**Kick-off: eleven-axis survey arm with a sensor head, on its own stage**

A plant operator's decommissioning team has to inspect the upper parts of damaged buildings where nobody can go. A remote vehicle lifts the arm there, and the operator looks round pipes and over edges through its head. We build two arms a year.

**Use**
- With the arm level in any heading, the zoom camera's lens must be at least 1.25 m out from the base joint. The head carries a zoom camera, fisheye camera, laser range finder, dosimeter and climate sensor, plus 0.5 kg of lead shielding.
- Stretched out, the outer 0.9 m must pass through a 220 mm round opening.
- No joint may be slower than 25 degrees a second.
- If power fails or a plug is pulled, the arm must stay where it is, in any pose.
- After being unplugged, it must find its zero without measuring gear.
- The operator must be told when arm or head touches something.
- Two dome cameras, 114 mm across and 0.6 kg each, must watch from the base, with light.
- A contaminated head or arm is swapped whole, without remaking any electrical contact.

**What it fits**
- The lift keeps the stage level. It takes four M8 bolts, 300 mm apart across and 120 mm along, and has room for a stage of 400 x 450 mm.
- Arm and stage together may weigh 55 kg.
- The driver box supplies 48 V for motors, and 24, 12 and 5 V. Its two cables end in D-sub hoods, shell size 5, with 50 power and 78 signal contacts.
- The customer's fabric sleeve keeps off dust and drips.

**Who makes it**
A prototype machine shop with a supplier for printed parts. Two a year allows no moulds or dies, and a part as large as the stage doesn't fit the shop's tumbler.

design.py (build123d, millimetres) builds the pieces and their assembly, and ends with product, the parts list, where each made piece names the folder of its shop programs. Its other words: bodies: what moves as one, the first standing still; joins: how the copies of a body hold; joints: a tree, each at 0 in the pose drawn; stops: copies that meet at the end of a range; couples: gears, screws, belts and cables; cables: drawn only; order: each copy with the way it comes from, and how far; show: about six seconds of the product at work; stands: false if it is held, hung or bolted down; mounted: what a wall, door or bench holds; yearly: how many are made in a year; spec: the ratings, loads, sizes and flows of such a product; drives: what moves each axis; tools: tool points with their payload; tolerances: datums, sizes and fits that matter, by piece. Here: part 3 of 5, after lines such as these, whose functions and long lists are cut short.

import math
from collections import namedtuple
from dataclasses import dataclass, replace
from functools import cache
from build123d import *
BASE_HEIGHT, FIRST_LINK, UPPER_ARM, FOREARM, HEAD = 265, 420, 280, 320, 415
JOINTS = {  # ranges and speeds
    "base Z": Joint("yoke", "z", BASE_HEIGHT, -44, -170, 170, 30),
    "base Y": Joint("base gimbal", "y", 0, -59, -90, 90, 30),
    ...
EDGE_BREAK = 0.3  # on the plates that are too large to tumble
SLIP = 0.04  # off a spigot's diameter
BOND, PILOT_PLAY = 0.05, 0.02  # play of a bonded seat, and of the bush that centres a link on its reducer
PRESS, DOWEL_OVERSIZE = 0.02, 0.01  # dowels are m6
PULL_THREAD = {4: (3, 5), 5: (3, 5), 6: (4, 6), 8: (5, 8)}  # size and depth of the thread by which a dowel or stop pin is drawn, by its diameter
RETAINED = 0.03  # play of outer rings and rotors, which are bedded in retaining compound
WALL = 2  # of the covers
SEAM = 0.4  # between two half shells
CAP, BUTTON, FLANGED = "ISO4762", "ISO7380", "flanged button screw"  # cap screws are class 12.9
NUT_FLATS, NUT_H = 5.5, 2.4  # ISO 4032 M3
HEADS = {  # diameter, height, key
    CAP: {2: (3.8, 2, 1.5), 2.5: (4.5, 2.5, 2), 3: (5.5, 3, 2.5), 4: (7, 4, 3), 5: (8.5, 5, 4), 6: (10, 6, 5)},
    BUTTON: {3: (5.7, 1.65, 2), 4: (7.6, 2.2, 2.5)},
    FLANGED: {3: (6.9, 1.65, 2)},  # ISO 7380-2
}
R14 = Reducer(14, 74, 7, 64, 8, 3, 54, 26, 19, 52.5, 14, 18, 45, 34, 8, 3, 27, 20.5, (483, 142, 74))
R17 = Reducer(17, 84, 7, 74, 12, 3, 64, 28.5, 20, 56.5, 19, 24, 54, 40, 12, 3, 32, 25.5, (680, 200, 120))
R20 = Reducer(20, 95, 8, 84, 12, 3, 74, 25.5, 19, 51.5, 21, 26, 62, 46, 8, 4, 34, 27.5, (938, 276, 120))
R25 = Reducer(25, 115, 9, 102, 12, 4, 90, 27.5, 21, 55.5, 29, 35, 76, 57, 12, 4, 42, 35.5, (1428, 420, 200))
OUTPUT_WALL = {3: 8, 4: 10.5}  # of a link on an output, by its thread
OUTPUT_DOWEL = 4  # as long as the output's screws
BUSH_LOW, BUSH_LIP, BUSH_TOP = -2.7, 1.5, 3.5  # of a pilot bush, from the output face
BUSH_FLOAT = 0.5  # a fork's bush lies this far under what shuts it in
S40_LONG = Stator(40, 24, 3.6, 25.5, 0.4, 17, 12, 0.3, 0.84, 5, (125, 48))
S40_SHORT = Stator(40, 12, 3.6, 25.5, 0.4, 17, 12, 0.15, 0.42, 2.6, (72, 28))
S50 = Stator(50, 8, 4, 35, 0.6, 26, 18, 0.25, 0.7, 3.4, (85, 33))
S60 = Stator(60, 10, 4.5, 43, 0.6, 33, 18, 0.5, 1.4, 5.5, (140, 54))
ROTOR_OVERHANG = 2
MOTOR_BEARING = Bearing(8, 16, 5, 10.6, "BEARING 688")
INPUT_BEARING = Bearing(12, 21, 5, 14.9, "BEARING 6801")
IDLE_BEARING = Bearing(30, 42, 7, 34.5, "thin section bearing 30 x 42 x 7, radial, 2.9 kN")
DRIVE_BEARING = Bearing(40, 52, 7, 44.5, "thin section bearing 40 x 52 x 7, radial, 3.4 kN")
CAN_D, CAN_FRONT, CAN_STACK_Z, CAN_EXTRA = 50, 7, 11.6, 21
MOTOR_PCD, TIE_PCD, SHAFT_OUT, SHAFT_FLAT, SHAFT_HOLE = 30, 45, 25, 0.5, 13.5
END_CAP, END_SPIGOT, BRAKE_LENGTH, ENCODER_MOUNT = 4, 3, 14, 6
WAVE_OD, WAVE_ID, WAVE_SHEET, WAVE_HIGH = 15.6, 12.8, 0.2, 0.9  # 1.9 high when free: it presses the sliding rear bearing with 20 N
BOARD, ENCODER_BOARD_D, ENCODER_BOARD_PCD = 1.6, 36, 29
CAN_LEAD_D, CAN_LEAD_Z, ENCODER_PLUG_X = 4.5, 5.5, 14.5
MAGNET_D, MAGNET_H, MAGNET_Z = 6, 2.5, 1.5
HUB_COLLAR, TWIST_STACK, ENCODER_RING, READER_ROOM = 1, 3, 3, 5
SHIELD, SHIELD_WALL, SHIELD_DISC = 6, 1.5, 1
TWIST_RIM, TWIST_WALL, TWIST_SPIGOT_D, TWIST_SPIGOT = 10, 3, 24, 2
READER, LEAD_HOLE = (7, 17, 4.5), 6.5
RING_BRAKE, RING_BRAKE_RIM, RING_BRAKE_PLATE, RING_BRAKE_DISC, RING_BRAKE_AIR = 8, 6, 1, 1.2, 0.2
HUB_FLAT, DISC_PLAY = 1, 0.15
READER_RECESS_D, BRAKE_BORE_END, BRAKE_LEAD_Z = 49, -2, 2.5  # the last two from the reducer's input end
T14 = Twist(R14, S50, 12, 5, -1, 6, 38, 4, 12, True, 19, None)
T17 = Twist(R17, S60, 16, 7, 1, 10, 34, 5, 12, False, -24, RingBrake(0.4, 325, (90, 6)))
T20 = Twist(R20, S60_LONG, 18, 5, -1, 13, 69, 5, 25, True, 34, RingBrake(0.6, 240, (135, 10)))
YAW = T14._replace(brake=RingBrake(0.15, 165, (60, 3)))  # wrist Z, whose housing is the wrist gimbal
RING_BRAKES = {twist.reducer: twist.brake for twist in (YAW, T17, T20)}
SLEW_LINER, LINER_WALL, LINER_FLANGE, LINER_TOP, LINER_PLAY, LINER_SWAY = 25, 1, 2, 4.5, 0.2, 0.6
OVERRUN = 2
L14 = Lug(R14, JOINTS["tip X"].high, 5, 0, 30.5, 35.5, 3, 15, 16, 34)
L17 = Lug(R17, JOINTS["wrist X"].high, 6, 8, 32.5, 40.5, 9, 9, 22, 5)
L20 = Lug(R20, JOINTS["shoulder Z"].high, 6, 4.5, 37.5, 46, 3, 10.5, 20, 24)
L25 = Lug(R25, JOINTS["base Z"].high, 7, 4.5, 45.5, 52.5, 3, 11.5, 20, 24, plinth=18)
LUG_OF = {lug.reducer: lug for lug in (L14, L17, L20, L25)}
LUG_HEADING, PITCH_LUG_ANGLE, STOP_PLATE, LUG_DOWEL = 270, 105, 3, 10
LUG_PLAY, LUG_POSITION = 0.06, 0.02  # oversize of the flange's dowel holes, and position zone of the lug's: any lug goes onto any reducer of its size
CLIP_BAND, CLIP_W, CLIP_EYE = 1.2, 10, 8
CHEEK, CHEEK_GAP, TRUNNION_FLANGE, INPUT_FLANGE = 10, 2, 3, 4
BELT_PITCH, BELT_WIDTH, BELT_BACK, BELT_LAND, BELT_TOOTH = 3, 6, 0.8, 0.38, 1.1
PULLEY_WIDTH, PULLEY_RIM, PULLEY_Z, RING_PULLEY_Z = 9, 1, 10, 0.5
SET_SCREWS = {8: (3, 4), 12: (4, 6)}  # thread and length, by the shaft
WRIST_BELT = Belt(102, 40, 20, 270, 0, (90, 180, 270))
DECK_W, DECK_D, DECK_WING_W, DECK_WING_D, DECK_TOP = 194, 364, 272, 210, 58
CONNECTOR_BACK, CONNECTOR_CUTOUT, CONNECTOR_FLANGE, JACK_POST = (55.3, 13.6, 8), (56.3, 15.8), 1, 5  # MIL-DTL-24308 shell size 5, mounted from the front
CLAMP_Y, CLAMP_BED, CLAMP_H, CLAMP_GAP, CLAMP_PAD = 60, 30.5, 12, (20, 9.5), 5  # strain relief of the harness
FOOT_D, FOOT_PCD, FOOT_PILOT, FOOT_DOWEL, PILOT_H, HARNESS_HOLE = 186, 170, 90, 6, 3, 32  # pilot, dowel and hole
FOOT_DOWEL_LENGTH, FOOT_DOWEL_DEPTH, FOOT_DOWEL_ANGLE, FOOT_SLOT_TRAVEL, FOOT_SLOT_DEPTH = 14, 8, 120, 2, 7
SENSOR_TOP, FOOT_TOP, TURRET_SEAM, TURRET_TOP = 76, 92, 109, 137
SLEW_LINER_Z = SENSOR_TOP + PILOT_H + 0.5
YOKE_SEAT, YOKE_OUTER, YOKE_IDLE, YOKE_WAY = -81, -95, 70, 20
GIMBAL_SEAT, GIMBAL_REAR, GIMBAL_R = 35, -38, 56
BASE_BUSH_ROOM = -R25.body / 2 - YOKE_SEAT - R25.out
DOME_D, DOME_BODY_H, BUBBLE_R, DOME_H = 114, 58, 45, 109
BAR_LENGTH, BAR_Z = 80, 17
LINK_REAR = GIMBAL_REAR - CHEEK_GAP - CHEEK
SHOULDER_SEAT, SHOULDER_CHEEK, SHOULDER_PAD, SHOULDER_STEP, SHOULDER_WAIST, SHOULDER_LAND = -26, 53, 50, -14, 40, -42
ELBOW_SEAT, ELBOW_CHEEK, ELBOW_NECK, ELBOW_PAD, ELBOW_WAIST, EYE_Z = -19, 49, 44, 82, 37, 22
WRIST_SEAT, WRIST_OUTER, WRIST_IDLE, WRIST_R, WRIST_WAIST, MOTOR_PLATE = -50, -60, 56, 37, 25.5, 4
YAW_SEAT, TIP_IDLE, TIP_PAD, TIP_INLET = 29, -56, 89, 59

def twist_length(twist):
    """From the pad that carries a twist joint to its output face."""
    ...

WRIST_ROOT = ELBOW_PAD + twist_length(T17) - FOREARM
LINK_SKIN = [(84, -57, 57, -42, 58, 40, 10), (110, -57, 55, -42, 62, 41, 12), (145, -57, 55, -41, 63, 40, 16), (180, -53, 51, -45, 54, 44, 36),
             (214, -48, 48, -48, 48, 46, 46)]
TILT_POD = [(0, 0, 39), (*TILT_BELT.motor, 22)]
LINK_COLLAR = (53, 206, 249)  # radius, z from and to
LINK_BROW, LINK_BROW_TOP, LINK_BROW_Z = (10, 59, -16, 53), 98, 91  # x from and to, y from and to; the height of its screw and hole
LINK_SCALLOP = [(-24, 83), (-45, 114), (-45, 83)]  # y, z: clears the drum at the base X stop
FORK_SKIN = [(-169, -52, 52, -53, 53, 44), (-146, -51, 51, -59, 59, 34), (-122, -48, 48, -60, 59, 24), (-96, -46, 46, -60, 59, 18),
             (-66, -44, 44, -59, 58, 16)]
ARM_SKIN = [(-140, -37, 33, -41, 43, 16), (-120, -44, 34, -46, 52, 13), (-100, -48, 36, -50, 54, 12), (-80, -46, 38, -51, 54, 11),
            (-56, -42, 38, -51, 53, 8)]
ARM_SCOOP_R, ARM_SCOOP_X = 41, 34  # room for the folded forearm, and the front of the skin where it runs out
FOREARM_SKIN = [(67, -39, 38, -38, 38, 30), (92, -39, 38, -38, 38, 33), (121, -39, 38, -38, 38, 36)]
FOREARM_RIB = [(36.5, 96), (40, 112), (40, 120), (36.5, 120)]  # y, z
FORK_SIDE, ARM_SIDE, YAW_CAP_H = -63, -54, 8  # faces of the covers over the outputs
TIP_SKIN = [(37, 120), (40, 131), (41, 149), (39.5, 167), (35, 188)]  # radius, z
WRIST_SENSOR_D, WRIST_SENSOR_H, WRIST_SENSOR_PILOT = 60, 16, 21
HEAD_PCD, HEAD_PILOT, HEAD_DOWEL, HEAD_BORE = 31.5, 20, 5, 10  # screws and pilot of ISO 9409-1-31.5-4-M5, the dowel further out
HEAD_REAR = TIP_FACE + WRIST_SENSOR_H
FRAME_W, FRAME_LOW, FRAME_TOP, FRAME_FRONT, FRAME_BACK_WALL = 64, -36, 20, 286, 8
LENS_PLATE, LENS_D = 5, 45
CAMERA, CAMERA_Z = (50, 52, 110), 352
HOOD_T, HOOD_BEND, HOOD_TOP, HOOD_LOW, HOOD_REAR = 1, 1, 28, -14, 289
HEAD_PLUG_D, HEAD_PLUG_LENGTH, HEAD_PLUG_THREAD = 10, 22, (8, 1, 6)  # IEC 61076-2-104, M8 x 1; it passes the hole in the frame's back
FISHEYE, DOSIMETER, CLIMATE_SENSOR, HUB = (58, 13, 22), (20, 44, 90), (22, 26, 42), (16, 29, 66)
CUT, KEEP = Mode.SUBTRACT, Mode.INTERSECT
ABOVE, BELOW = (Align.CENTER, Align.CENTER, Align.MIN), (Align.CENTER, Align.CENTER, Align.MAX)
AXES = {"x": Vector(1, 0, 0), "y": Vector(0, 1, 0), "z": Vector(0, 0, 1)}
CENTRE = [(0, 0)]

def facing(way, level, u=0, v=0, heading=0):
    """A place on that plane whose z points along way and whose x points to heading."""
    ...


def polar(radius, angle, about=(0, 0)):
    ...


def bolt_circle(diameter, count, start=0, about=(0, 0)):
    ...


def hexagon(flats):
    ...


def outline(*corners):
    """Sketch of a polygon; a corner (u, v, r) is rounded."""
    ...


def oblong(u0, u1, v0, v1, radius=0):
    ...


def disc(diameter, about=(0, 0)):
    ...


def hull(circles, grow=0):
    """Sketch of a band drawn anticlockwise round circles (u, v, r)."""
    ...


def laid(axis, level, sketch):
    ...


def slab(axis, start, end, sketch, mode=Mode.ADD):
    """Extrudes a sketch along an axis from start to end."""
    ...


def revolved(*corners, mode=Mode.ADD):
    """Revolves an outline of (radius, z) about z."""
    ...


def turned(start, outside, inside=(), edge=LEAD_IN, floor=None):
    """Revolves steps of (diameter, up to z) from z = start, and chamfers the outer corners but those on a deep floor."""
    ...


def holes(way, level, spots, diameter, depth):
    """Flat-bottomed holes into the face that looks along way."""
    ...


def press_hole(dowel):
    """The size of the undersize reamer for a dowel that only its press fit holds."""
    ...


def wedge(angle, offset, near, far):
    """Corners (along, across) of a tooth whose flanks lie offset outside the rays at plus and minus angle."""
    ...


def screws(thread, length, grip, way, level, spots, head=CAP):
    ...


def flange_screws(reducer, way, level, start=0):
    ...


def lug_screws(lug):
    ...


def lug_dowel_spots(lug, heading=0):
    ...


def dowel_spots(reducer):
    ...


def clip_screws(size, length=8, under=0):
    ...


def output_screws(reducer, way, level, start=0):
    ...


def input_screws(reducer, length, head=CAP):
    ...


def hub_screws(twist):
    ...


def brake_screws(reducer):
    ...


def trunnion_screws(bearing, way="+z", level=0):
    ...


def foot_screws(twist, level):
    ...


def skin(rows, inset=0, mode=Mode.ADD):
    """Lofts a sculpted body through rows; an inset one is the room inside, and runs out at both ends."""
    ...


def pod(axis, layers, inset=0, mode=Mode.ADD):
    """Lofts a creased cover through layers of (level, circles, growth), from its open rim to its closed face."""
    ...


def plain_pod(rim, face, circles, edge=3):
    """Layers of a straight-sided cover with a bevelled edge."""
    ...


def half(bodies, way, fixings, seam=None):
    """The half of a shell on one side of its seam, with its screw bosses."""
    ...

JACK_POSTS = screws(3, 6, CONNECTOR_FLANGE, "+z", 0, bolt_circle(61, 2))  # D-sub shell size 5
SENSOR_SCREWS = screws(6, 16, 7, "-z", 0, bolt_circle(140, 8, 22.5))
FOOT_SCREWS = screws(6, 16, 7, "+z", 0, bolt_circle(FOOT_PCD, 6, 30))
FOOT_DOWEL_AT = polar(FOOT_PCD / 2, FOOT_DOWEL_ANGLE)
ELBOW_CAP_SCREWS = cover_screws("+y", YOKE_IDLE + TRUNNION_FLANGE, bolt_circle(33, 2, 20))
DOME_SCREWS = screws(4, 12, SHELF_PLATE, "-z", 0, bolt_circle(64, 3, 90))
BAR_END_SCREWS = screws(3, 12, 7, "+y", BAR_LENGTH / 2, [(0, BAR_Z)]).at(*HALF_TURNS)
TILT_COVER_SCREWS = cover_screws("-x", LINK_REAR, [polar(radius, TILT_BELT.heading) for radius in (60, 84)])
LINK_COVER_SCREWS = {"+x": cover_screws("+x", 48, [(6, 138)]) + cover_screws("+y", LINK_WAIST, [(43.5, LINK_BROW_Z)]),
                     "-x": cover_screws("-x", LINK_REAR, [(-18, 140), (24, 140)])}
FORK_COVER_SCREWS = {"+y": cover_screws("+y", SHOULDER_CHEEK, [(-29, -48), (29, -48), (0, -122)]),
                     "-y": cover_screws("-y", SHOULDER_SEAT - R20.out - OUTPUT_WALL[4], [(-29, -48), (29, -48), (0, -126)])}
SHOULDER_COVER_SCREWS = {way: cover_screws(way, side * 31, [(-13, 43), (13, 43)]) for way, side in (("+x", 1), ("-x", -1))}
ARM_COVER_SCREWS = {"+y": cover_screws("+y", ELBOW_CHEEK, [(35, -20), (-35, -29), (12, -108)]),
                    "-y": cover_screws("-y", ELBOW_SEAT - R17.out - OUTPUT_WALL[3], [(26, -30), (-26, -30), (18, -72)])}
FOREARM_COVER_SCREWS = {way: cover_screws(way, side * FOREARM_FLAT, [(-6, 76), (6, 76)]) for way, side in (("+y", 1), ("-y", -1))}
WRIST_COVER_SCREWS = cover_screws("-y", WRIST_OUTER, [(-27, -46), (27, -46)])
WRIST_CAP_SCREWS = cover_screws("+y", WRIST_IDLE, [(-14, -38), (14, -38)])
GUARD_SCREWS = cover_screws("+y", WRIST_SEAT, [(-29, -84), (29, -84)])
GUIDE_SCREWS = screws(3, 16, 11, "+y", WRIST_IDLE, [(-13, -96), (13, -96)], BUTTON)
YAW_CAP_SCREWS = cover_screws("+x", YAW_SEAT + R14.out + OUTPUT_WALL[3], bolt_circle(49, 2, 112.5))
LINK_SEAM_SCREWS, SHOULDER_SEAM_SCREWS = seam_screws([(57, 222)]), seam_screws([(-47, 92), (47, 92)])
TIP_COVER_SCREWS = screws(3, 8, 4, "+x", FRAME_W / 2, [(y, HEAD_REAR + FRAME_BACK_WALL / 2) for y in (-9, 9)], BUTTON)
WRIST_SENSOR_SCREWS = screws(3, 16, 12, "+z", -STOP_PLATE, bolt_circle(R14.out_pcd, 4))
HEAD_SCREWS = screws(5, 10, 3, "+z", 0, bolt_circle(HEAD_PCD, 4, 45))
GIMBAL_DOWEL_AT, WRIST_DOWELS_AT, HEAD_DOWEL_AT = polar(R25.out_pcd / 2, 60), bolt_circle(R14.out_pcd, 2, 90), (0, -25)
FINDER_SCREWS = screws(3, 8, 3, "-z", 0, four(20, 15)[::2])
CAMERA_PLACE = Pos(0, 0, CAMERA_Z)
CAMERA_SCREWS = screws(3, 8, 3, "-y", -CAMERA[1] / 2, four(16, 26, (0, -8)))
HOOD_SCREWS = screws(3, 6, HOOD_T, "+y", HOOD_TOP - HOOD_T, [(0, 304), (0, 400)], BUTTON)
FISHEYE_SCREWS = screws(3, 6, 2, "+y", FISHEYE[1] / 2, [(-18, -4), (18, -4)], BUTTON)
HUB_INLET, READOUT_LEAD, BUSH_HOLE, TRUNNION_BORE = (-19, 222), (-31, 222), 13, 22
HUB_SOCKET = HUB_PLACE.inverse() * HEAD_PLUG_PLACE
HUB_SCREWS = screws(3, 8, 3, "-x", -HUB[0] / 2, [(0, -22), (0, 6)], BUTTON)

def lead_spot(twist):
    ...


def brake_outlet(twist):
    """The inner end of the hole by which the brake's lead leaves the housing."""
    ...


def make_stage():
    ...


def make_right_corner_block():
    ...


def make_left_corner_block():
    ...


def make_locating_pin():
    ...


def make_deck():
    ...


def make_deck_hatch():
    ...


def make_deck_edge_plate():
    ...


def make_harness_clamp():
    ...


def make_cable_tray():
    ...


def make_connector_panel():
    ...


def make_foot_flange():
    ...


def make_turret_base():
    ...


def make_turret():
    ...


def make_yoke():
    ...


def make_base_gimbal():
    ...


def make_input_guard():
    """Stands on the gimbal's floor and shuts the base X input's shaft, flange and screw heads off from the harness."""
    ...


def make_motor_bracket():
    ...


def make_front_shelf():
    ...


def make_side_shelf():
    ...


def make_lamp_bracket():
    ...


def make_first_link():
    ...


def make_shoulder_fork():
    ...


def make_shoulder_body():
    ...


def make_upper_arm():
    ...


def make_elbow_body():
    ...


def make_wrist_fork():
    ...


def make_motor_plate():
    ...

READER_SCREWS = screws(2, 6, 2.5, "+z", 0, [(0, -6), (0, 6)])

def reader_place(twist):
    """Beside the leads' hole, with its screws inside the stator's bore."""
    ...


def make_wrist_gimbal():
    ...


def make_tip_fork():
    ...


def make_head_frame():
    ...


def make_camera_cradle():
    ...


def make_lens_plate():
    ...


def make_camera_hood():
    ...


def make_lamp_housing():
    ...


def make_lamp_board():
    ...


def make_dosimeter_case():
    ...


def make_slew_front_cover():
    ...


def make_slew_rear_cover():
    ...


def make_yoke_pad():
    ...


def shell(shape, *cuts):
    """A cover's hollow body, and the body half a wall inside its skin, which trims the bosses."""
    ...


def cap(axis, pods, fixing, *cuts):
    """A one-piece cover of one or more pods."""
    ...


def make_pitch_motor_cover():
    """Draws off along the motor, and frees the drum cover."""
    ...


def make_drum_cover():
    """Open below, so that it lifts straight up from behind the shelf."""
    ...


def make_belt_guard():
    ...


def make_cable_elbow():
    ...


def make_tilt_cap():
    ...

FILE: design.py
@cache
def link_shell():
    radius, start, end = LINK_COLLAR

    def shape(inset, mode):
        skin(LINK_SKIN, inset, mode)
        revolved((0, start - 5), (radius - 10 - inset, start - 5), (radius - inset, start + 9, 6), (radius - inset, end + inset), (0, end + inset), mode=mode)
        x0, x1, y0, y1 = LINK_BROW
        slab("z", LINK_SKIN[0][0] - inset, LINK_BROW_TOP - inset, oblong(x0, x1 - inset, y0 + inset, y1 - inset, 5 - inset), mode)
        if not inset:  # ear of the seam screw
            loft([laid("y", 38, oblong(-30, 30, start - 8, end - 1, 6)), laid("y", 62.5, oblong(-9, 9, start + 6, end - 8, 3))], mode=mode)

    return shell(shape, ("x", -70, LINK_REAR, hull(TILT_POD, 0.5)), ("x", -70, 70, outline(*LINK_SCALLOP)), ("y", 45, 70, disc(4, (8, LINK_BROW_Z))))


def make_tilt_belt_cover():
    return cap("x", [plain_pod(LINK_REAR, -68, TILT_POD, 2)], TILT_COVER_SCREWS)


def make_link_front_cover():
    return half(link_shell(), "+x", LINK_COVER_SCREWS, LINK_SEAM_SCREWS)


def make_link_rear_cover():
    return half(link_shell(), "-x", LINK_COVER_SCREWS, LINK_SEAM_SCREWS)


@cache
def fork_shell():
    left = [(0, 0, 56), (-24, -128, 18), (24, -128, 18)]
    right = [(0, 0, 51), (-30, -132, 20), (22, -132, 20)]
    crown = [(-4, -8, 32), (-28, -122, 14), (4, -116, 14)]

    def shape(inset, mode):
        skin(FORK_SKIN, inset, mode)
        pod("y", plain_pod(-40 - 2 * inset, FORK_SIDE, left), inset, mode)
        pod("y", [(40 + 2 * inset, right, 0), (61, right, -1), (73, crown, 0)], inset, mode)

    hollow, inside = shell(shape, ("x", -70, 12, oblong(-44.5, 43.5, -84, 80, 16)), ("x", 12, 70, oblong(-44.5, 43.5, -160, 80, 30)))
    with BuildPart() as panelled:  # a sunk panel hides the motor
        slab("y", -52, 52, outline((40, -82), (42, -82), (42, -161), (56, -161), (56, -163), (40, -163)))
        add(inside, mode=KEEP)
        add(hollow)
    return panelled.part, inside


def make_fork_belt_cover():
    return half(fork_shell(), "+y", FORK_COVER_SCREWS)


def make_fork_side_cover():
    return half(fork_shell(), "-y", FORK_COVER_SCREWS)


@cache
def shoulder_shell():
    def facets(inset):
        x, low = 52.5 - inset, inset - 52.5
        side = [(x - 17, 48 - inset / 2, 0), (x, 16 - inset / 4, 6), (x, -14 + inset / 4, 6), (41 - 0.8 * inset, 0.6 * inset - 36, 6), (22 - inset / 2, low, 6)]
        return outline(*side, *[(-u, v, r) for u, v, r in side[::-1]])

    def octagon(z, across, radius):
        return laid("z", z, outline(*[(*corner, radius) for corner in bolt_circle(across / math.cos(math.pi / 8), 8, 22.5)]))

    def shape(inset, mode):
        slab("y", inset - 40, 39.5 - inset, facets(inset), mode)
        rows = [(44 - inset, 77, 6), (78, 77, 6), (102, 91, 6), (124, 91, 6), (134 + inset / 4, 87, 34)]
        loft([octagon(z, across - 2 * inset, radius) for z, across, radius in rows], ruled=True, mode=mode)
        if not inset:  # ears of the seam screws
            slab("x", -7.5, 7.5, outline((-37, 76), (37, 76), (52, 87, 3), (52, 98, 3), (-52, 98, 3), (-52, 87, 3)))

    windows = [("x", -60, 60, oblong(*span, 36, 58, 4)) for span in ((-30, -18.5), (18.5, 35))]
    clip_ways = [("z", -60, -40, oblong(-34, 12, 14, 30, 4)), ("x", 0, 60, oblong(-50, -32, -60, -36, 2))]
    return shell(shape, ("y", -50, -30, disc(R20.body + 3)), ("y", 30, 50, disc(2 * SHOULDER_WAIST + 2)), *clip_ways, *windows)


def make_shoulder_front_cover():
    return half(shoulder_shell(), "+x", SHOULDER_COVER_SCREWS, SHOULDER_SEAM_SCREWS)


def make_shoulder_rear_cover():
    return half(shoulder_shell(), "-x", SHOULDER_COVER_SCREWS, SHOULDER_SEAM_SCREWS)


@cache
def arm_shell():
    left = [(0, 0, 43), (-22, -78, 20), (19, -82, 16)]
    right = [(0, 0, 48), (-24, -102, 20), (-8, -127, 12), (24, -127, 12)]
    crown = [(-2, 0, 39), (-20, -100, 16), (-4, -125, 9), (20, -125, 9)]

    def shape(inset, mode):
        skin(ARM_SKIN, inset, mode)
        pod("y", plain_pod(-36 - 2 * inset, ARM_SIDE, left), inset, mode)
        pod("y", [(34 + 2 * inset, right, 0), (58, right, -1), (67, crown, 0)], inset, mode)

    hollow, inside = shell(shape, ("x", -70, 70, oblong(-39.5, 39.5, -64, 80, 8)), ("x", 4, 70, oblong(-39.5, 39.5, -112, 0, 22)))
    fold = JOINTS["elbow Y"].high + OVERRUN
    with BuildPart() as scooped:
        add(hollow)
        with Locations(Rot(0, fold, 0)):
            Cylinder(ARM_SCOOP_R, 170, align=ABOVE, mode=CUT)
        with BuildSketch(Plane.YZ.offset(ARM_SCOOP_X)):  # the scoop's lip is square to the wall
            with Locations((0, ARM_SCOOP_X / math.tan(math.radians(fold)))):
                Ellipse(ARM_SCOOP_R, ARM_SCOOP_R / math.sin(math.radians(fold)))
        extrude(amount=-2 * WALL, mode=CUT)
    return scooped.part, inside


def make_arm_belt_cover():
    return half(arm_shell(), "+y", ARM_COVER_SCREWS)


def make_arm_side_cover():
    return half(arm_shell(), "-y", ARM_COVER_SCREWS)


@cache
def forearm_shell():
    return shell(lambda inset, mode: skin(FOREARM_SKIN, inset, mode))


def make_forearm_left_cover():
    with BuildPart() as cover:
        add(half(forearm_shell(), "+y", FOREARM_COVER_SCREWS))
        slab("x", -5, 7, outline(*FOREARM_RIB))
    return cover.part


def make_forearm_right_cover():
    return half(forearm_shell(), "-y", FOREARM_COVER_SCREWS)


def make_wrist_belt_cover():
    z = WRIST_BELT.motor[1]
    rim = [(0, 0, WRIST_R), (-23, z - 17, 14), (23, z - 17, 14)]
    crown = [(0, 0, 23), (-9, z - 8, 10), (9, z - 8, 10)]
    return cap("y", [[(WRIST_OUTER, rim, 0), (-72, rim, -1), (-81.5, crown, 0), (-87.5, crown, 0), (-91, crown, -6)]], WRIST_COVER_SCREWS)


def make_wrist_cap():
    return cap("y", [plain_pod(WRIST_IDLE, WRIST_IDLE + 8, [(0, 0, 36), (-16, -38, 8), (16, -38, 8)], 2)], WRIST_CAP_SCREWS,
               ("y", WRIST_IDLE, WRIST_IDLE + 8, hull([(0, 0, 13), (2, -10, 10)])))


def make_wrist_motor_guard():
    z = WRIST_BELT.motor[1]
    with BuildPart() as guard:
        slab("y", WRIST_SEAT, 30, disc(CAN_D + 12, (0, z)))
        fillet(guard.edges().group_by(Axis.Y)[-1], 14)
        slab("y", WRIST_SEAT, WRIST_SEAT + GUARD_SCREWS.grip, oblong(-35, 35, z, -78, 5))
        slab("y", WRIST_SEAT, 16, disc(CAN_D + 12 - 2 * WALL, (0, z)), CUT)
        slab("y", 16, 26, disc(CAN_D - 6, (0, z)), CUT)
        slab("y", WRIST_SEAT, 40, oblong(-40, 40, WRIST_ROOT, z - 19), CUT)
        GUARD_SCREWS.clear()
    return guard.part


def make_cable_guide():
    with BuildPart() as guide:
        slab("z", -106, -86, oblong(-19, 19, WRIST_IDLE, WRIST_IDLE + GUIDE_SCREWS.grip, 2))
        slab("z", -106, -86, oblong(-8, 8, WRIST_IDLE - 8, WRIST_IDLE + 9, 3), CUT)
        GUIDE_SCREWS.clear()
    return guide.part


def make_yaw_cap():
    rim = YAW_SEAT + R14.out + OUTPUT_WALL[3]
    with BuildPart() as cover:
        slab("x", rim, rim + YAW_CAP_H, disc(66))
        fillet(cover.edges().group_by(Axis.X)[-1], 2)
        slab("x", rim, rim + 5, oblong(28, 40, -2, 10, 2))
        holes("-x", rim, CENTRE, R14.out_pcd + 7, YAW_CAP_H - WALL)
        YAW_CAP_SCREWS.clear(sink=5)
    return cover.part


def make_tip_cover():
    side, grip = FRAME_W / 2, TIP_COVER_SCREWS.grip
    with BuildPart() as cover:
        with BuildSketch(Plane.YZ):
            with BuildLine():
                outer, inner = Spline(*TIP_SKIN), Spline(*[(r - WALL, z) for r, z in TIP_SKIN])
                Line(outer @ 0, inner @ 0)
                Line(outer @ 1, inner @ 1)
            make_face()
        revolve(axis=Axis.Z)
        rim, end = TIP_SKIN[-1]
        revolved((WRIST_SENSOR_D / 2 + 1, end), (rim - 1, end), (rim + 2, end - 14), (WRIST_SENSOR_D / 2 + 1, end - 9))
        slab("x", side, side + grip, oblong(-15, 15, HEAD_REAR - 12, HEAD_REAR + FRAME_BACK_WALL, 2))
        slab("x", -50, SEAM / 2, oblong(-50, 50, 0, 200), CUT)
        TIP_COVER_SCREWS.clear()
    return cover.part


# ================================================================ turned drive parts
def motor_can(stator):
    end = CAN_EXTRA + stator.stack
    with BuildPart() as can:
        turned(0, [(CAN_D, end)], [(SHAFT_HOLE, CAN_FRONT - MOTOR_BEARING.width), (MOTOR_BEARING.seat, CAN_FRONT), (stator.od - 2, CAN_STACK_Z), (stator.od + BOND, end)],
               floor=CAN_FRONT - MOTOR_BEARING.width)
        motor_screws(CHEEK, range(0, 360, 90)).tap(CAN_FRONT)
        tie_screws(True).at(Pos(0, 0, end)).tap()
        holes("+x", CAN_D / 2, [(0, end - CAN_LEAD_Z)], CAN_LEAD_D, 6)  # way of the leads
    return can.part


def motor_screws(deck, angles):
    return screws(3, deck + 6, deck, "-z", 0, [polar(MOTOR_PCD / 2, angle) for angle in angles], FLANGED)


def tie_screws(braked):
    grip = END_CAP + ENCODER_MOUNT + braked * BRAKE_LENGTH
    return screws(2.5, grip + 6, grip, "+z", 0, bolt_circle(TIE_PCD, 3, 60))


ENCODER_SCREWS = screws(2, 6, BOARD, "+z", ENCODER_MOUNT, bolt_circle(ENCODER_BOARD_PCD, 2, 90))


def make_long_motor_can():
    return motor_can(S40_LONG)


def make_short_motor_can():
    return motor_can(S40_SHORT)


def make_motor_end_cap():
    with BuildPart() as end_cap:
        turned(-END_SPIGOT, [(S40_LONG.od, 0), (CAN_D, END_CAP)], [(MOTOR_BEARING.seat, MOTOR_BEARING.width + WAVE_HIGH - END_SPIGOT), (SHAFT_HOLE, END_CAP)])
        tie_screws(False).clear()
    return end_cap.part


def make_encoder_mount():
    with BuildPart() as mount:
        turned(0, [(CAN_D, ENCODER_MOUNT)], [(22, ENCODER_MOUNT)])
        tie_screws(False).clear()
        ENCODER_SCREWS.tap(ENCODER_MOUNT)
    return mount.part


def make_encoder_board():
    with BuildPart() as board:
        Cylinder(ENCODER_BOARD_D / 2, BOARD, align=ABOVE)
        with Locations(*ENCODER_SCREWS.places):
            Hole(1.1)
    return board.part


def mount_level(stator, braked):
    return CAN_EXTRA + stator.stack + END_CAP + braked * BRAKE_LENGTH


def flat(diameter, start, end):
    slab("z", start, end, oblong(round(diameter) / 2 - SHAFT_FLAT, diameter, -diameter, diameter), CUT)


def motor_shaft(stator, braked):
    d, rotor, end = MOTOR_BEARING.journal, CAN_STACK_Z - ROTOR_OVERHANG, mount_level(stator, braked) + MAGNET_Z
    with BuildPart() as shaft:
        turned(-SHAFT_OUT, [(d, CAN_FRONT), (d + 2, CAN_FRONT + 1), (stator.rotor_bore + 2, rotor), (stator.rotor_bore - RETAINED, rotor + stator.stack + 2 * ROTOR_OVERHANG),
                            (d + 2, CAN_EXTRA + stator.stack - END_SPIGOT), (d, end)], edge=0.3)
        flat(d, -SHAFT_OUT, -13)
        if braked:
            flat(d, end - BRAKE_LENGTH - 1, end)
    return shaft.part


def make_long_motor_shaft():
    return motor_shaft(S40_LONG, False)


def make_long_brake_shaft():
    return motor_shaft(S40_LONG, True)


def make_short_brake_shaft():
    return motor_shaft(S40_SHORT, True)


def trunnion(bearing, bore):
    gap = -CHEEK - CHEEK_GAP
    with BuildPart() as plug:
        turned(gap - bearing.width, [(bearing.journal, gap), (bearing.bore + 4, -CHEEK), (bearing.od + 1 - SLIP, 0), (bearing.od + 17, TRUNNION_FLANGE)], bore)
        trunnion_screws(bearing).clear()
        if bearing is IDLE_BEARING:
            ELBOW_CAP_SCREWS.at(facing("+y", YOKE_IDLE).inverse()).tap()
    return plug.part


def make_idle_trunnion():
    return trunnion(IDLE_BEARING, [(TRUNNION_BORE, TRUNNION_FLANGE)])

INPUT_SHOULDER = TRUNNION_FLANGE - 2 * INPUT_BEARING.width


def make_drive_trunnion():
    return trunnion(DRIVE_BEARING, [(32, INPUT_SHOULDER - 3), (INPUT_BEARING.od - 3, INPUT_SHOULDER), (INPUT_BEARING.seat, TRUNNION_FLANGE)])


def input_shaft(reducer, reach):
    """From the reducer's input end (z = 0) down through the trunnion, whose cheek ends reach below the reducer's seat."""
    cheek, d = -reach - reducer.tail, INPUT_BEARING.journal
    end = cheek - PULLEY_Z - PULLEY_WIDTH / 3
    with BuildPart() as shaft:
        turned(end, [(d, cheek - INPUT_SHOULDER), (d + 2, -INPUT_FLANGE), (reducer.in_d, 0), (reducer.bore - SLIP, PILOT_H)], edge=0.3)
        flat(d, end, end + PULLEY_WIDTH)
        input_screws(reducer, 8).clear()
    return shaft.part


def make_tilt_input_shaft():
    return input_shaft(R25, GIMBAL_SEAT - LINK_REAR)


def make_shoulder_input_shaft():
    return input_shaft(R20, SHOULDER_CHEEK - SHOULDER_SEAT)


def make_elbow_input_shaft():
    return input_shaft(R17, ELBOW_CHEEK - ELBOW_SEAT)


def twist_housing(twist):
    """Carries the reducer on z = 0 and the stator below it."""
    reducer, stator, foot, floor = twist.reducer, twist.stator, twist.foot, twist.floor
    recess, bore_end = ([(READER_RECESS_D, floor)], reducer.tail + BRAKE_BORE_END) if twist.brake else ([], -reducer.depth - 1)
    with BuildPart() as housing:
        turned(foot - TWIST_SPIGOT, [(TWIST_SPIGOT_D - SLIP, foot), (twist.barrel, -TWIST_RIM), (reducer.od, 0)],
               [(twist.liner + LINER_PLAY, twist.reader_seat), *recess, (stator.od - 2, twist.stator_seat), (stator.od + BOND, bore_end), (reducer.body, 0)],
               floor=twist.reader_seat)
        flange_screws(reducer, "+z", 0, reducer.half_pitch).tap(TWIST_RIM)
        if twist.from_below:
            foot_screws(twist, foot).tap()
        else:
            foot_screws(twist, foot).clear(sink=twist.end)
        holes("-z", foot, [(twist.dowel_x, 0)], twist.foot_thread, 7)
        READER_SCREWS.at(reader_place(twist)).tap(floor - foot)
        holes("+z", floor, [lead_spot(twist)], LEAD_HOLE, floor - foot)
        if twist.brake:
            with Locations(brake_outlet(twist)):
                Cylinder(LEAD_HOLE / 2, 2 * TWIST_WALL, mode=CUT)
    return housing.part


def make_shoulder_z_housing():
    return twist_housing(T20)


def make_twist_housing():
    return twist_housing(T17)


def make_tip_housing():
    return twist_housing(T14)


def between_flats(reducer, play=0):
    half_width = (reducer.collar + play) / 2 - HUB_FLAT
    return oblong(-half_width, half_width, -reducer.body, reducer.body)


def rotor_hub(twist):
    """Centred on the reducer's input end, which lies on z = 0."""
    reducer, stator = twist.reducer, twist.stator
    with BuildPart() as hub:
        turned(-twist.hub, [(stator.rotor_bore - RETAINED, twist.rotor_top), (reducer.collar, PILOT_H)], [(reducer.bore, 0), (reducer.in_d + SLIP, PILOT_H)], 0.3)
        hub_screws(twist).clear()
        if twist.brake:
            slab("z", -twist.hub, PILOT_H, between_flats(reducer), KEEP)
    return hub.part


def make_rotor_hub_14():
    return rotor_hub(T14)


def make_yaw_rotor_hub():
    return rotor_hub(YAW)


def make_rotor_hub_17():
    return rotor_hub(T17)


def make_rotor_hub_20():
    return rotor_hub(T20)


def rotor_shield(stator):
    """Soft steel between the rotor's magnets (above z = 0) and the encoder ring, which it carries round the hub's screw heads."""
    bore, sleeve, ring = stator.rotor_bore, stator.rotor_bore + 2 * SHIELD_WALL, ENCODER_RING - SHIELD
    with BuildPart() as shield:
        turned(-SHIELD, [(sleeve, ring), (sleeve + 2, -2 * SHIELD_DISC), (stator.bore - 1, -SHIELD_DISC), (sleeve, 0)], [(bore + 1, ring), (bore, 0)], 0.3)
    return shield.part


def make_rotor_shield_50():
    return rotor_shield(S50)


def make_rotor_shield_60():
    return rotor_shield(S60)


def pilot_bore(reducer, liner_d, top):
    """Clears the hollow shaft, and catches the liner's free end before it can sway onto the shaft."""
    return [(reducer.shaft + 1, BUSH_LIP), (liner_d + 2 * LINER_SWAY, top)]


def pilot_bush(reducer, liner_d):
    """Goes through a twist joint's link into the output before the screws, and centres it."""
    with BuildPart() as bush:
        turned(BUSH_LOW, [(reducer.pilot - PILOT_PLAY, BUSH_TOP)], pilot_bore(reducer, liner_d, BUSH_TOP))
    return bush.part


def fork_bush(reducer, room):
    """Centres a fork that has slid on sideways. It is a greased slip fit, is drawn by its lip, and is shut in by what lies room above the output."""
    top = room - BUSH_FLOAT
    with BuildPart() as bush:
        turned(-PILOT_H, [(reducer.pilot - PILOT_PLAY, top)], [(reducer.shaft + 1, top - BUSH_TOP + BUSH_LIP), (reducer.bore - 4, top)])
    return bush.part


def make_fork_bush_14():
    return fork_bush(R14, OUTPUT_WALL[3] + YAW_CAP_H - WALL)


def make_fork_bush_17():
    return fork_bush(R17, ELBOW_SEAT - R17.out - ARM_SIDE - WALL)


def make_fork_bush_20():
    return fork_bush(R20, SHOULDER_SEAT - R20.out - FORK_SIDE - WALL)


def make_fork_bush_25():
    """Under the tilt cap on base X, and under the base X reducer on base Y."""
    return fork_bush(R25, BASE_BUSH_ROOM)


def make_pilot_bush_14():
    """On wrist Y, under the wrist Z reducer."""
    return fork_bush(R14, -R14.body / 2 - WRIST_SEAT - R14.out)


def make_pilot_bush_17():
    return pilot_bush(R17, T17.liner)


def make_pilot_bush_20():
    return pilot_bush(R20, T20.liner)


def make_pilot_bush_25():
    return pilot_bush(R25, SLEW_LINER)


def make_tip_stop_plate():
    """Centres the force sensor on the output, and carries the stop tooth of tip X."""
    with BuildPart() as plate:
        with BuildSketch() as plan:
            Circle(L14.near - 1)
            add(oblong(-L14.tooth / 2, L14.tooth / 2, 0, L14.far))
            fillet(plan.vertices().group_by(Axis.Y)[-2], 1.6)
        extrude(amount=STOP_PLATE)
        slab("z", BUSH_LOW, 0, disc(R14.pilot - SLIP))
        slab("z", STOP_PLATE, LINER_TOP, disc(WRIST_SENSOR_PILOT - 2 * SLIP))
        for diameter, end in pilot_bore(R14, T14.liner, LINER_TOP):
            holes("-z", BUSH_LOW, CENTRE, diameter, end - BUSH_LOW)
        WRIST_SENSOR_SCREWS.at(Pos(0, 0, STOP_PLATE)).clear()
        holes("-z", 0, dowel_spots(R14)[:1], OUTPUT_DOWEL, STOP_PLATE)
    return plate.part


def stop_lug(lug):
    """Stands on the reducer's flange. Its flanks lie flat on the link's tooth at both stops."""
    reducer = lug.reducer
    inner, outer = reducer.body / 2 + 0.5, reducer.pcd / 2 + 4
    with BuildSketch() as foot:
        Circle(outer)
        Circle(inner, mode=CUT)
        add(outline(*wedge(max(reducer.half_pitch, lug.dowel), reducer.thread + 0.5, 20, 60)), mode=KEEP)
    with BuildSketch() as tooth:
        Circle(outer if lug.top == lug.foot else lug.far)
        Circle(lug.near, mode=CUT)
        add(outline(*wedge(180 - lug.turn - OVERRUN, -lug.tooth / 2, 26, 60)), mode=KEEP)
    with BuildPart() as piece:
        slab("z", 0, lug.top, tooth.sketch)
        if lug.foot < lug.top:
            slab("z", 0, lug.foot, foot.sketch)
        if lug.plinth:  # level with the screw heads, so that the link's tooth passes over it
            with BuildSketch():
                add(foot.sketch)
                add(oblong(0, outer, -lug.plinth / 2, lug.plinth / 2), mode=KEEP)
            extrude(amount=lug.foot + HEADS[CAP][reducer.thread][1])
        lug_screws(lug).clear()
        holes("-z", 0, lug_dowel_spots(lug), press_hole(reducer.thread), lug.foot)
    return piece.part


def make_stop_lug_14():
    return stop_lug(L14)


def make_stop_lug_17():
    return stop_lug(L17)


def make_stop_lug_20():
    return stop_lug(L20)


def make_stop_lug_25():
    return stop_lug(L25)


def liner(diameter, length):
    """A fixed nylon tube that keeps the harness off the spinning hollow shaft: flared under its collar, rounded at its top."""
    outer, inner, top = diameter / 2, diameter / 2 - LINER_WALL, length + LINER_TOP
    with BuildPart() as tube:
        revolved((inner, -LINER_FLANGE, 2.5), (outer + 2.5, -LINER_FLANGE), (outer + 2.5, 0), (outer, 0), (outer, top, 0.3), (inner, top, 0.6))
    return tube.part


def make_liner_14():
    return liner(T14.liner, twist_length(T14) + TWIST_SPIGOT)


def make_liner_17():
    return liner(T17.liner, twist_length(T17) + TWIST_SPIGOT)


def make_liner_20():
    return liner(T20.liner, twist_length(T20) + TWIST_SPIGOT)


def make_liner_25():
    return liner(SLEW_LINER, TURRET_TOP + R25.out - SLEW_LINER_Z)


# ================================================================ bought units
def make_screw(head, thread, length):
    diameter, height, key = HEADS[head][thread]
    with BuildPart() as screw:
        Cylinder(thread / 2, length, align=BELOW)
        if head == CAP:
            Cylinder(diameter / 2, height, align=ABOVE)
        else:
            revolved((0, 0), (diameter / 2, 0), (diameter / 2, 0.25 * height), (0.7 * key, height), (0, height))
        slab("z", height / 2, height, outline(*hexagon(key)), CUT)
    return screw.part


def make_rod(diameter, length, align=ABOVE):
    with BuildPart() as rod:
        Cylinder(diameter / 2, length, align=align)
    return rod.part


def make_pull_dowel(diameter, length):
    with BuildPart() as pin:
        Cylinder((diameter + DOWEL_OVERSIZE) / 2, length, align=ABOVE)
        chamfer(pin.edges().sort_by(Axis.Z)[0], 0.3)
        holes("+z", length, CENTRE, *PULL_THREAD[diameter])
    return pin.part


def make_ring(bore, diameter, height):
    with BuildPart() as ring:
        Cylinder(diameter / 2, height, align=ABOVE)
        Hole(bore / 2)
    return ring.part


def raceway(bearing, gap=0):
    land, edge = bearing.split + gap, bearing.width / 2 - 1 + gap / 8
    return [(land, edge), (land - 1.4, bearing.width - edge), (land, bearing.width)]


def make_inner_ring(bearing):
    with BuildPart() as ring:
        turned(0, raceway(bearing), [(bearing.bore, bearing.width)], edge=0)
    return ring.part


def make_outer_ring(bearing):
    with BuildPart() as ring:
        turned(0, [(bearing.od, bearing.width)], raceway(bearing, 0.4), edge=0)
    return ring.part


def make_nut():
    with BuildPart() as nut:
        slab("z", 0, NUT_H, outline(*hexagon(NUT_FLATS)))
        Hole(1.5)
    return nut.part


def make_jack_post():
    with BuildPart() as post:
        slab("z", 0, JACK_POST, outline(*hexagon(5)))
        Cylinder(JACK_POSTS.thread / 2, JACK_POSTS.length, align=BELOW)
        holes("+z", JACK_POST, CENTRE, JACK_POSTS.thread, JACK_POST - 1)
    return post.part


def make_wave_washer():
    def rim(diameter):
        swing = (WAVE_HIGH - WAVE_SHEET) / 2
        return Edge.make_spline([(*polar(diameter / 2, angle), swing * (1 + math.cos(math.radians(3 * angle)))) for angle in range(0, 360, 10)], periodic=True)

    with BuildPart() as washer:
        extrude(Face.make_surface_from_curves(rim(WAVE_ID), rim(WAVE_OD)), WAVE_SHEET, dir=AXES["z"])
    return washer.part


def make_cable_clip(size):
    outer, eye = size / 2 + CLIP_BAND, size / 2 + CLIP_EYE
    with BuildPart() as clip:
        slab("z", 0, 2 * CLIP_BAND, outline((1, -CLIP_W / 2), (eye + 5, -CLIP_W / 2, 4), (eye + 5, CLIP_W / 2, 4), (1, CLIP_W / 2)))
        slab("y", -CLIP_W / 2, CLIP_W / 2, disc(2 * outer, (0, outer)))
        slab("y", -CLIP_W / 2, CLIP_W / 2, disc(size, (0, outer)), CUT)
        clip_screws(size).clear()
    return clip.part


def make_plug(size):
    """Plug and socket, mated; only the socket is bonded down."""
    with BuildPart() as plug:
        Box(*size)
        chamfer(plug.edges().filter_by(Axis.X).group_by(Axis.Z)[-1], 1.5)
        slab("z", size[2] / 2 - 1, size[2], oblong(-0.3, 0.3, -size[1], size[1]), CUT)
    return plug.part


def make_head_plug():
    thread, _, depth = HEAD_PLUG_THREAD
    with BuildPart() as plug:
        turned(-depth, [(thread, 0), (HEAD_PLUG_D, 12), (HEAD_PLUG_D - 2.5, HEAD_PLUG_LENGTH)])
    return plug.part


def make_bush(hole, wall):
    """Its four fingers catch behind the wall."""
    shank, bore, barb, catch = hole / 2 - 0.05, hole / 2 - 0.8, hole / 2 + 0.4, -wall - 0.1
    with BuildPart() as bush:
        revolved((bore, 1), (barb + 0.3, 1), (barb + 0.3, 0), (shank, 0), (shank, catch), (barb, catch), (shank - 0.2, catch - 1.2), (bore, catch - 1.2))
        with Locations(*[Pos(0, 0, min(-0.5, catch + 7)) * Rot(0, 0, turn) for turn in (45, 135)]):
            Box(2 * hole, 1.5, 10, align=BELOW, mode=CUT)
    return bush.part


def make_clamp_pad():
    with BuildPart() as pad:
        Box(CLAMP_GAP[0] - 1, 15, CLAMP_PAD, align=BELOW)
    return pad.part


def make_reducer_housing(reducer):
    with BuildPart() as housing:
        turned(-reducer.depth, [(reducer.body, 0), (reducer.od, reducer.flange), (reducer.body, reducer.out - 1)],
               [(reducer.shaft + 0.9, 2), (reducer.out_d + 0.9, reducer.out - 1)])
        holes("+z", reducer.flange, bolt_circle(reducer.pcd, reducer.screws), reducer.thread + 0.5, reducer.flange)
        if reducer in RING_BRAKES:
            holes("-z", reducer.tail, CENTRE, reducer.brake_d + SLIP, RING_BRAKE)
            brake_screws(reducer).at(Pos(0, 0, reducer.tail)).tap()
        for angle in (-PITCH_LUG_ANGLE, PITCH_LUG_ANGLE) if reducer is R25 else (-reducer.half_pitch,):
            holes("+z", reducer.flange, lug_dowel_spots(LUG_OF[reducer], LUG_HEADING + angle), reducer.thread + LUG_PLAY, reducer.flange)
    return housing.part


def make_reducer_output(reducer):
    with BuildPart() as output:
        turned(2.3, [(reducer.out_d, reducer.out)], [(reducer.shaft + 0.9, reducer.out - PILOT_H), (reducer.pilot, reducer.out)])
        holes("+z", reducer.out, dowel_spots(reducer), OUTPUT_DOWEL + PILOT_PLAY, 1.5 * reducer.out_thread)
        output_screws(reducer, "+z", reducer.out).tap(1.5 * reducer.out_thread)
    return output.part


def make_reducer_input(reducer):
    with BuildPart() as shaft:
        turned(reducer.tail, [(reducer.in_d, -reducer.depth - 0.4), (reducer.shaft, reducer.out + 1)], [(reducer.bore, reducer.out + 1)], 0)
        input_screws(reducer, 8).at(Pos(0, 0, reducer.tail)).tap(4.5)
    return shaft.part


def make_stator(stator):
    coil, eye, top = stator.od - 3.4, stator.bore + 2.6, stator.stack + stator.overhang
    with BuildPart() as wound:
        turned(-stator.overhang, [(coil, 0), (stator.od, stator.stack), (coil, top)], [(eye, 0), (stator.bore, stator.stack), (eye, top)], 0)
        with Locations((0, 0, -stator.overhang), (0, 0, top)):  # gaps between the coils
            with PolarLocations((coil + eye) / 4, stator.slots):
                Box(coil - eye, 0.8, 1.5 * stator.overhang, mode=CUT)
    return wound.part


def make_brake_body():
    with BuildPart() as body:
        turned(0, [(CAN_D, BRAKE_LENGTH)], [(15, 2), (38, 5), (15, BRAKE_LENGTH)], 0)
        tie_screws(True).clear()
    return body.part


def make_brake_disc():
    d = MOTOR_BEARING.bore + SLIP
    with BuildPart() as rotor:
        turned(1, [(13, 2.2), (36, 4.8), (13, 8)], edge=0)
        with BuildSketch():
            Circle(d / 2)
            with Locations((d - SHAFT_FLAT, 0)):
                Rectangle(d, d, mode=CUT)
        extrude(amount=BRAKE_LENGTH, mode=CUT)
    return rotor.part


def make_ring_brake_body(reducer):
    """Magnet, springs, armature and friction plate as one, from the reducer's input end on z = 0 up to its seat"""
    bore, slot = reducer.collar + 1, reducer.brake_d - 2 * RING_BRAKE_RIM + 1
    with BuildPart() as body:
        turned(0, [(reducer.brake_d, RING_BRAKE)], [(bore, RING_BRAKE_PLATE), (slot, RING_BRAKE_PLATE + RING_BRAKE_DISC + 2 * RING_BRAKE_AIR), (bore, RING_BRAKE)], 0)
        chamfer(body.edges().group_by(Axis.Z)[-1].sort_by(SortBy.LENGTH)[-1], EDGE_BREAK)
        fixing = brake_screws(reducer)
        fixing.clear()
        with Locations(*fixing.heads):  # notches for the screws' heads
            Cylinder(RING_BRAKE_RIM / 2 - RING_BRAKE_AIR, RING_BRAKE, align=ABOVE, mode=CUT)
    return body.part


def make_ring_brake_disc(reducer):
    low = RING_BRAKE_PLATE + RING_BRAKE_AIR
    with BuildPart() as rotor:
        turned(low, [(reducer.brake_d - 2 * RING_BRAKE_RIM, low + RING_BRAKE_DISC)], edge=0)
        with BuildSketch():
            Circle((reducer.collar + DISC_PLAY) / 2)
            add(between_flats(reducer, DISC_PLAY), mode=KEEP)
        extrude(amount=RING_BRAKE, mode=CUT)
    return rotor.part


def make_pulley(teeth, bore, reducer=None):
    """With a set screw, or bored and drilled for a reducer's input end. Only a motor's pulley has flanges."""
    tip, end, flanged = teeth * BELT_PITCH / math.pi - 2 * BELT_LAND, PULLEY_WIDTH / 2, round(bore) == MOTOR_BEARING.bore
    with BuildPart() as pulley:
        turned(-end, [(tip + 4, PULLEY_RIM - end), (tip, end - PULLEY_RIM), (tip + 4, end)] if flanged else [(tip, end)],
               [(bore, -RING_PULLEY_Z), (reducer.in_d + SLIP, end)] if reducer else [(bore, end)], 0)
        with PolarLocations(tip / 2, teeth):
            Box(2.56, 2, PULLEY_WIDTH - 2 * PULLEY_RIM * flanged, mode=CUT)
        if reducer:
            input_screws(reducer, 8).at(Pos(0, 0, -RING_PULLEY_Z)).clear()
        else:
            holes("+x", tip / 2, CENTRE, SET_SCREWS[round(bore)][0], tip / 2)
    return pulley.part


def belt_point(belt, along, out=0):
    """The point that lies along the pitch line, clockwise from the top of the large pulley, and out from it."""
    large, small = belt.radii
    lean = math.asin((large - small) / belt.span)
    run, normal = belt.span * math.cos(lean), 90 - math.degrees(lean)
    for start, radius, centre, next_radius, wrap in ((0, large, belt.span, small, math.pi - 2 * lean), (belt.span, small, 0, large, math.tau)):
        if along < run:
            return polar(along, normal - 90, polar(radius + out, normal, (start, 0)))
        along -= run
        if along < next_radius * wrap:
            return polar(next_radius + out, normal - math.degrees(along / next_radius), (centre, 0))
        along, normal = along - next_radius * wrap, -normal


def belt_phases(belt):
    """The angles at which a tooth of the belt lies on the large and on the small pulley."""
    teeth = [belt_point(belt, k * BELT_PITCH) for k in range(belt.teeth)]
    return [math.degrees(math.atan2(y, x - centre)) for (x, y), centre in ((min(teeth), 0), (max(teeth), belt.span))]


def make_belt(belt):
    tooth = [(-0.95, 0.02 - BELT_LAND), (-0.5, -BELT_LAND - BELT_TOOTH), (0.5, -BELT_LAND - BELT_TOOTH), (0.95, 0.02 - BELT_LAND)]
    with BuildPart() as band:
        slab("z", -BELT_WIDTH / 2, BELT_WIDTH / 2, hull([(0, 0, belt.radii[0]), (belt.span, 0, belt.radii[1])], BELT_BACK))
        slab("z", -BELT_WIDTH / 2, BELT_WIDTH / 2, outline(*[belt_point(belt, k * BELT_PITCH + u, h) for k in range(belt.teeth) for u, h in tooth]), CUT)
    return band.part


def make_ring_reader():
    with BuildPart() as reader:
        Box(READER[0], READER[1], READER_SCREWS.grip, align=ABOVE)
        Box(READER[0], 7, READER[2], align=ABOVE)
        READER_SCREWS.clear()
    return reader.part


BASE_SENSOR_H = SENSOR_TOP - DECK_TOP
BASE_SENSOR_THREADS = [SENSOR_SCREWS, FOOT_SCREWS.at(Pos(0, 0, BASE_SENSOR_H))]


def make_base_force_sensor():
    with BuildPart() as sensor:
        turned(0, [(FOOT_D, BASE_SENSOR_H), (FOOT_PILOT - SLIP, BASE_SENSOR_H + PILOT_H)], [(HARNESS_HOLE, BASE_SENSOR_H + PILOT_H)])
        holes("+z", BASE_SENSOR_H, [FOOT_DOWEL_AT], FOOT_DOWEL + SLIP, FOOT_DOWEL_DEPTH)
        for fixing in BASE_SENSOR_THREADS:
            fixing.tap()
    return sensor.part


def make_wrist_force_sensor():
    top = WRIST_SENSOR_H + PILOT_H
    with BuildPart() as sensor:
        turned(0, [(WRIST_SENSOR_D, WRIST_SENSOR_H), (HEAD_PILOT - SLIP, top)], [(WRIST_SENSOR_PILOT, 2), (HEAD_BORE, top)])
        holes("-z", 0, dowel_spots(R14)[:1], OUTPUT_DOWEL + SLIP, 6)
        WRIST_SENSOR_SCREWS.clear(sink=WRIST_SENSOR_H)
        HEAD_SCREWS.at(Pos(0, 0, WRIST_SENSOR_H)).tap()
        holes("+z", WRIST_SENSOR_H, [HEAD_DOWEL_AT], HEAD_DOWEL + SLIP, 6)
    return sensor.part


def make_dome_camera():
    radius = DOME_D / 2
    with BuildPart() as camera:
        revolved((0, 0), (radius, 0, 1), (radius, 39), (radius - 1.5, 40), (radius - 5, DOME_BODY_H, 2), (0, DOME_BODY_H))
        slab("y", radius - 5, radius, oblong(-5, 5, 48, 52, 1.5), CUT)  # catch of the bubble
        DOME_SCREWS.tap()
    return camera.part


def make_dome_bubble():
    with BuildPart() as bubble:
        with Locations((0, 0, DOME_BODY_H)):
            Cylinder(BUBBLE_R, DOME_H - DOME_BODY_H, align=ABOVE)
            Cylinder(BUBBLE_R + 4, 1.5, align=ABOVE)
        fillet(bubble.edges().group_by(Axis.Z)[-1], BUBBLE_R - 0.5)
    return bubble.part


def make_case(size, radius, tapped=None, drilled=None):
    """A bought instrument in a plain case."""
    with BuildPart() as case:
        Box(*size)
        chamfer(case.edges(), radius)
        if tapped:
            tapped.tap()
        if drilled:
            drilled.clear(sink=max(size))
    return case.part


def make_sensor_hub():
    with BuildPart() as hub:
        add(make_case(HUB, 0.5, HUB_SCREWS))
        with Locations(HUB_SOCKET):
            Cylinder(HEAD_PLUG_THREAD[0] / 2, HEAD_PLUG_THREAD[2] + 1, align=BELOW, mode=CUT)
    return hub.part


def make_lamp_bar():
    with BuildPart() as bar:
        slab("y", -BAR_LENGTH / 2, BAR_LENGTH / 2, outline((-9, BAR_Z - 4), (7, BAR_Z - 6), (9, BAR_Z), (-1, BAR_Z + 9), (-9, BAR_Z + 9)))
        BAR_END_SCREWS.tap()
    return bar.part


def make_connector():
    x, y = (size / 2 for size in CONNECTOR_BACK[:2])
    with BuildPart() as connector:
        slab("z", 0, CONNECTOR_FLANGE, oblong(-33.5, 33.5, -7.7, 7.7, 1))
        slab("z", -CONNECTOR_BACK[2], 0, oblong(-x, x, -y, y, 3))
        slab("z", CONNECTOR_FLANGE, 7, outline((-26.4, 5.5, 2), (-24.5, -5.5, 2), (24.5, -5.5, 2), (26.4, 5.5, 2)))
        JACK_POSTS.clear()
    return connector.part


def make_eye_bolt():
    with BuildPart() as bolt:
        turned(-9, [(5, 0), (11, 4), (7, 13)])
        with Locations(facing("+z", 21) * Rot(90, 0, 0)):
            Torus(8.5, 2.2)
    return bolt.part


def make_range_finder():
    with BuildPart() as finder:
        slab("z", 0, 28, oblong(-25, 25, -25, 25, 5))
        with Locations((0, 0, 28)):
            Cone(21, 19.5, 27, align=ABOVE)
        FINDER_SCREWS.tap()
    return finder.part


def make_finder_layer(start, end, width):
    with BuildPart() as layer:
        slab("z", start, end, oblong(-width / 2, width / 2, -width / 2, width / 2, 7))
        chamfer(layer.edges().group_by(Axis.Z)[-1], 1)
    return layer.part


CAMERA_THREADS = [CAMERA_SCREWS, HOOD_SCREWS.at(CAMERA_PLACE.inverse())]


def make_zoom_camera():
    front = HEAD - CAMERA_Z
    with BuildPart() as camera:
        slab("z", -CAMERA[2] / 2, CAMERA[2] / 2, oblong(-CAMERA[0] / 2, CAMERA[0] / 2, -CAMERA[1] / 2, HOOD_TOP - HOOD_T, 2))
        revolved((0, 0), (LENS_D / 2, 0), (LENS_D / 2, front), (20, front), (17, front - 3), (14, front - 3), (13, front - 6), (7, front - 4, 20), (0, front - 4))
        for fixing in CAMERA_THREADS:
            fixing.tap()
    return camera.part


def make_fisheye_camera():
    with BuildPart() as camera:
        Box(*FISHEYE)
        with Locations(*[(x, 0, FISHEYE[2] / 2 - 2) for x in (-14, 0, 14)]):
            Sphere(3.5)
        FISHEYE_SCREWS.tap()
    return camera.part


# ================================================================ list of pieces
PIECES, SHAPES = {}, {}
AL6061, AL7075, STEEL, SOFT_STEEL = "aluminium 6061-T6", "aluminium 7075-T6", "alloy steel 42CrMo4", "mild steel S235"


def made(material, finish, *makers):
    for maker in makers:
        folder = maker.__name__.removeprefix("make_")
        name = folder.replace("_", " ").capitalize()
        PIECES[name], SHAPES[name] = {"folder": folder, "material": material, "finish": finish}, (maker,)


def bought(name, sold_as, shape, material=None, finish=None, grams=None, threads=None, **more):
    entry = {"bought": sold_as, "material": material, "finish": finish, "grams": grams, "threads": threads, **more}
    PIECES[name], SHAPES[name] = {key: value for key, value in entry.items() if value}, shape
    return name


def lug_tolerances(lug):
    """Both dowel holes are reamed in one set-up, and measured from the lug's seat."""
    bores = [[*spot, lug.foot / 2] for spot in lug_dowel_spots(lug)]
    return {"general": "ISO 2768-mK", "datums": [[lug.reducer.pcd / 2, 0, 0], *bores],
            "features": [{"at": bore, "size": "H7", "position": LUG_POSITION} for bore in bores]}


def head_plug_threads(male, place):
    thread, pitch, depth = HEAD_PLUG_THREAD
    return [{"male": male, "d": thread, "pitch": pitch, "from": list(place.position), "to": list((place * Pos(0, 0, -depth)).position)}]

made(AL6061, "aluminium", make_stage, make_right_corner_block, make_left_corner_block, make_deck, make_deck_edge_plate, make_foot_flange,
     make_turret_base, make_turret, make_motor_bracket, make_front_shelf, make_side_shelf, make_motor_plate, make_head_frame,
     make_camera_cradle, make_lens_plate, make_lamp_housing, make_long_motor_can, make_short_motor_can, make_motor_end_cap,
     make_encoder_mount, make_connector_panel)
made(AL7075, "aluminium", make_yoke, make_base_gimbal, make_first_link, make_shoulder_fork, make_shoulder_body, make_upper_arm,
     make_elbow_body, make_wrist_fork, make_wrist_gimbal, make_tip_fork, make_idle_trunnion, make_drive_trunnion,
     make_shoulder_z_housing, make_twist_housing, make_rotor_hub_14, make_yaw_rotor_hub, make_rotor_hub_17, make_rotor_hub_20,
     make_pilot_bush_14, make_pilot_bush_17, make_pilot_bush_20, make_pilot_bush_25, make_tip_stop_plate,
     make_fork_bush_14, make_fork_bush_17, make_fork_bush_20, make_fork_bush_25)
made(AL7075, "black anodised aluminium", make_tip_housing)
made(STEEL, "blackened steel", make_long_motor_shaft, make_long_brake_shaft, make_short_brake_shaft,
     make_tilt_input_shaft, make_shoulder_input_shaft, make_elbow_input_shaft, make_stop_lug_14, make_stop_lug_17, make_stop_lug_20, make_stop_lug_25)
made(SOFT_STEEL, "blackened steel", make_rotor_shield_50, make_rotor_shield_60)
made("PA12", "white paint", make_slew_front_cover, make_slew_rear_cover, make_yoke_pad, make_drum_cover, make_pitch_motor_cover,
     make_belt_guard, make_tilt_cap, make_tilt_belt_cover, make_link_front_cover, make_link_rear_cover,
     make_fork_belt_cover, make_fork_side_cover, make_shoulder_front_cover, make_shoulder_rear_cover, make_arm_belt_cover,
     make_arm_side_cover, make_forearm_left_cover, make_forearm_right_cover, make_wrist_belt_cover, make_wrist_cap,
     make_wrist_motor_guard, make_cable_guide, make_yaw_cap, make_tip_cover, make_dosimeter_case)
made("PA12", "black plastic", make_cable_tray, make_harness_clamp, make_lamp_bracket, make_cable_elbow, make_input_guard,
     make_liner_14, make_liner_17, make_liner_20, make_liner_25)
made("aluminium 5052-H32", "aluminium", make_camera_hood, make_deck_hatch)
made("phosphor bronze", "bronze", make_locating_pin)
made("FR4", "green plastic", make_encoder_board)
made("FR4", "black plastic", make_lamp_board)

# Sizes 20 and 25 are of the high-torque series, which has the same outside and carries 30% more.
Gearing = namedtuple("Gearing", "series ratio nominal average peak")  # N m: at 2000 rpm, largest for continuous duty, repeated peak
GEARING = {14: Gearing("hollow", 100, 7.8, 11, 28), 17: Gearing("hollow", 120, 24, 39, 54),
           20: Gearing("high-torque hollow", 160, 52, 64, 120), 25: Gearing("high-torque hollow", 160, 87, 140, 229)}
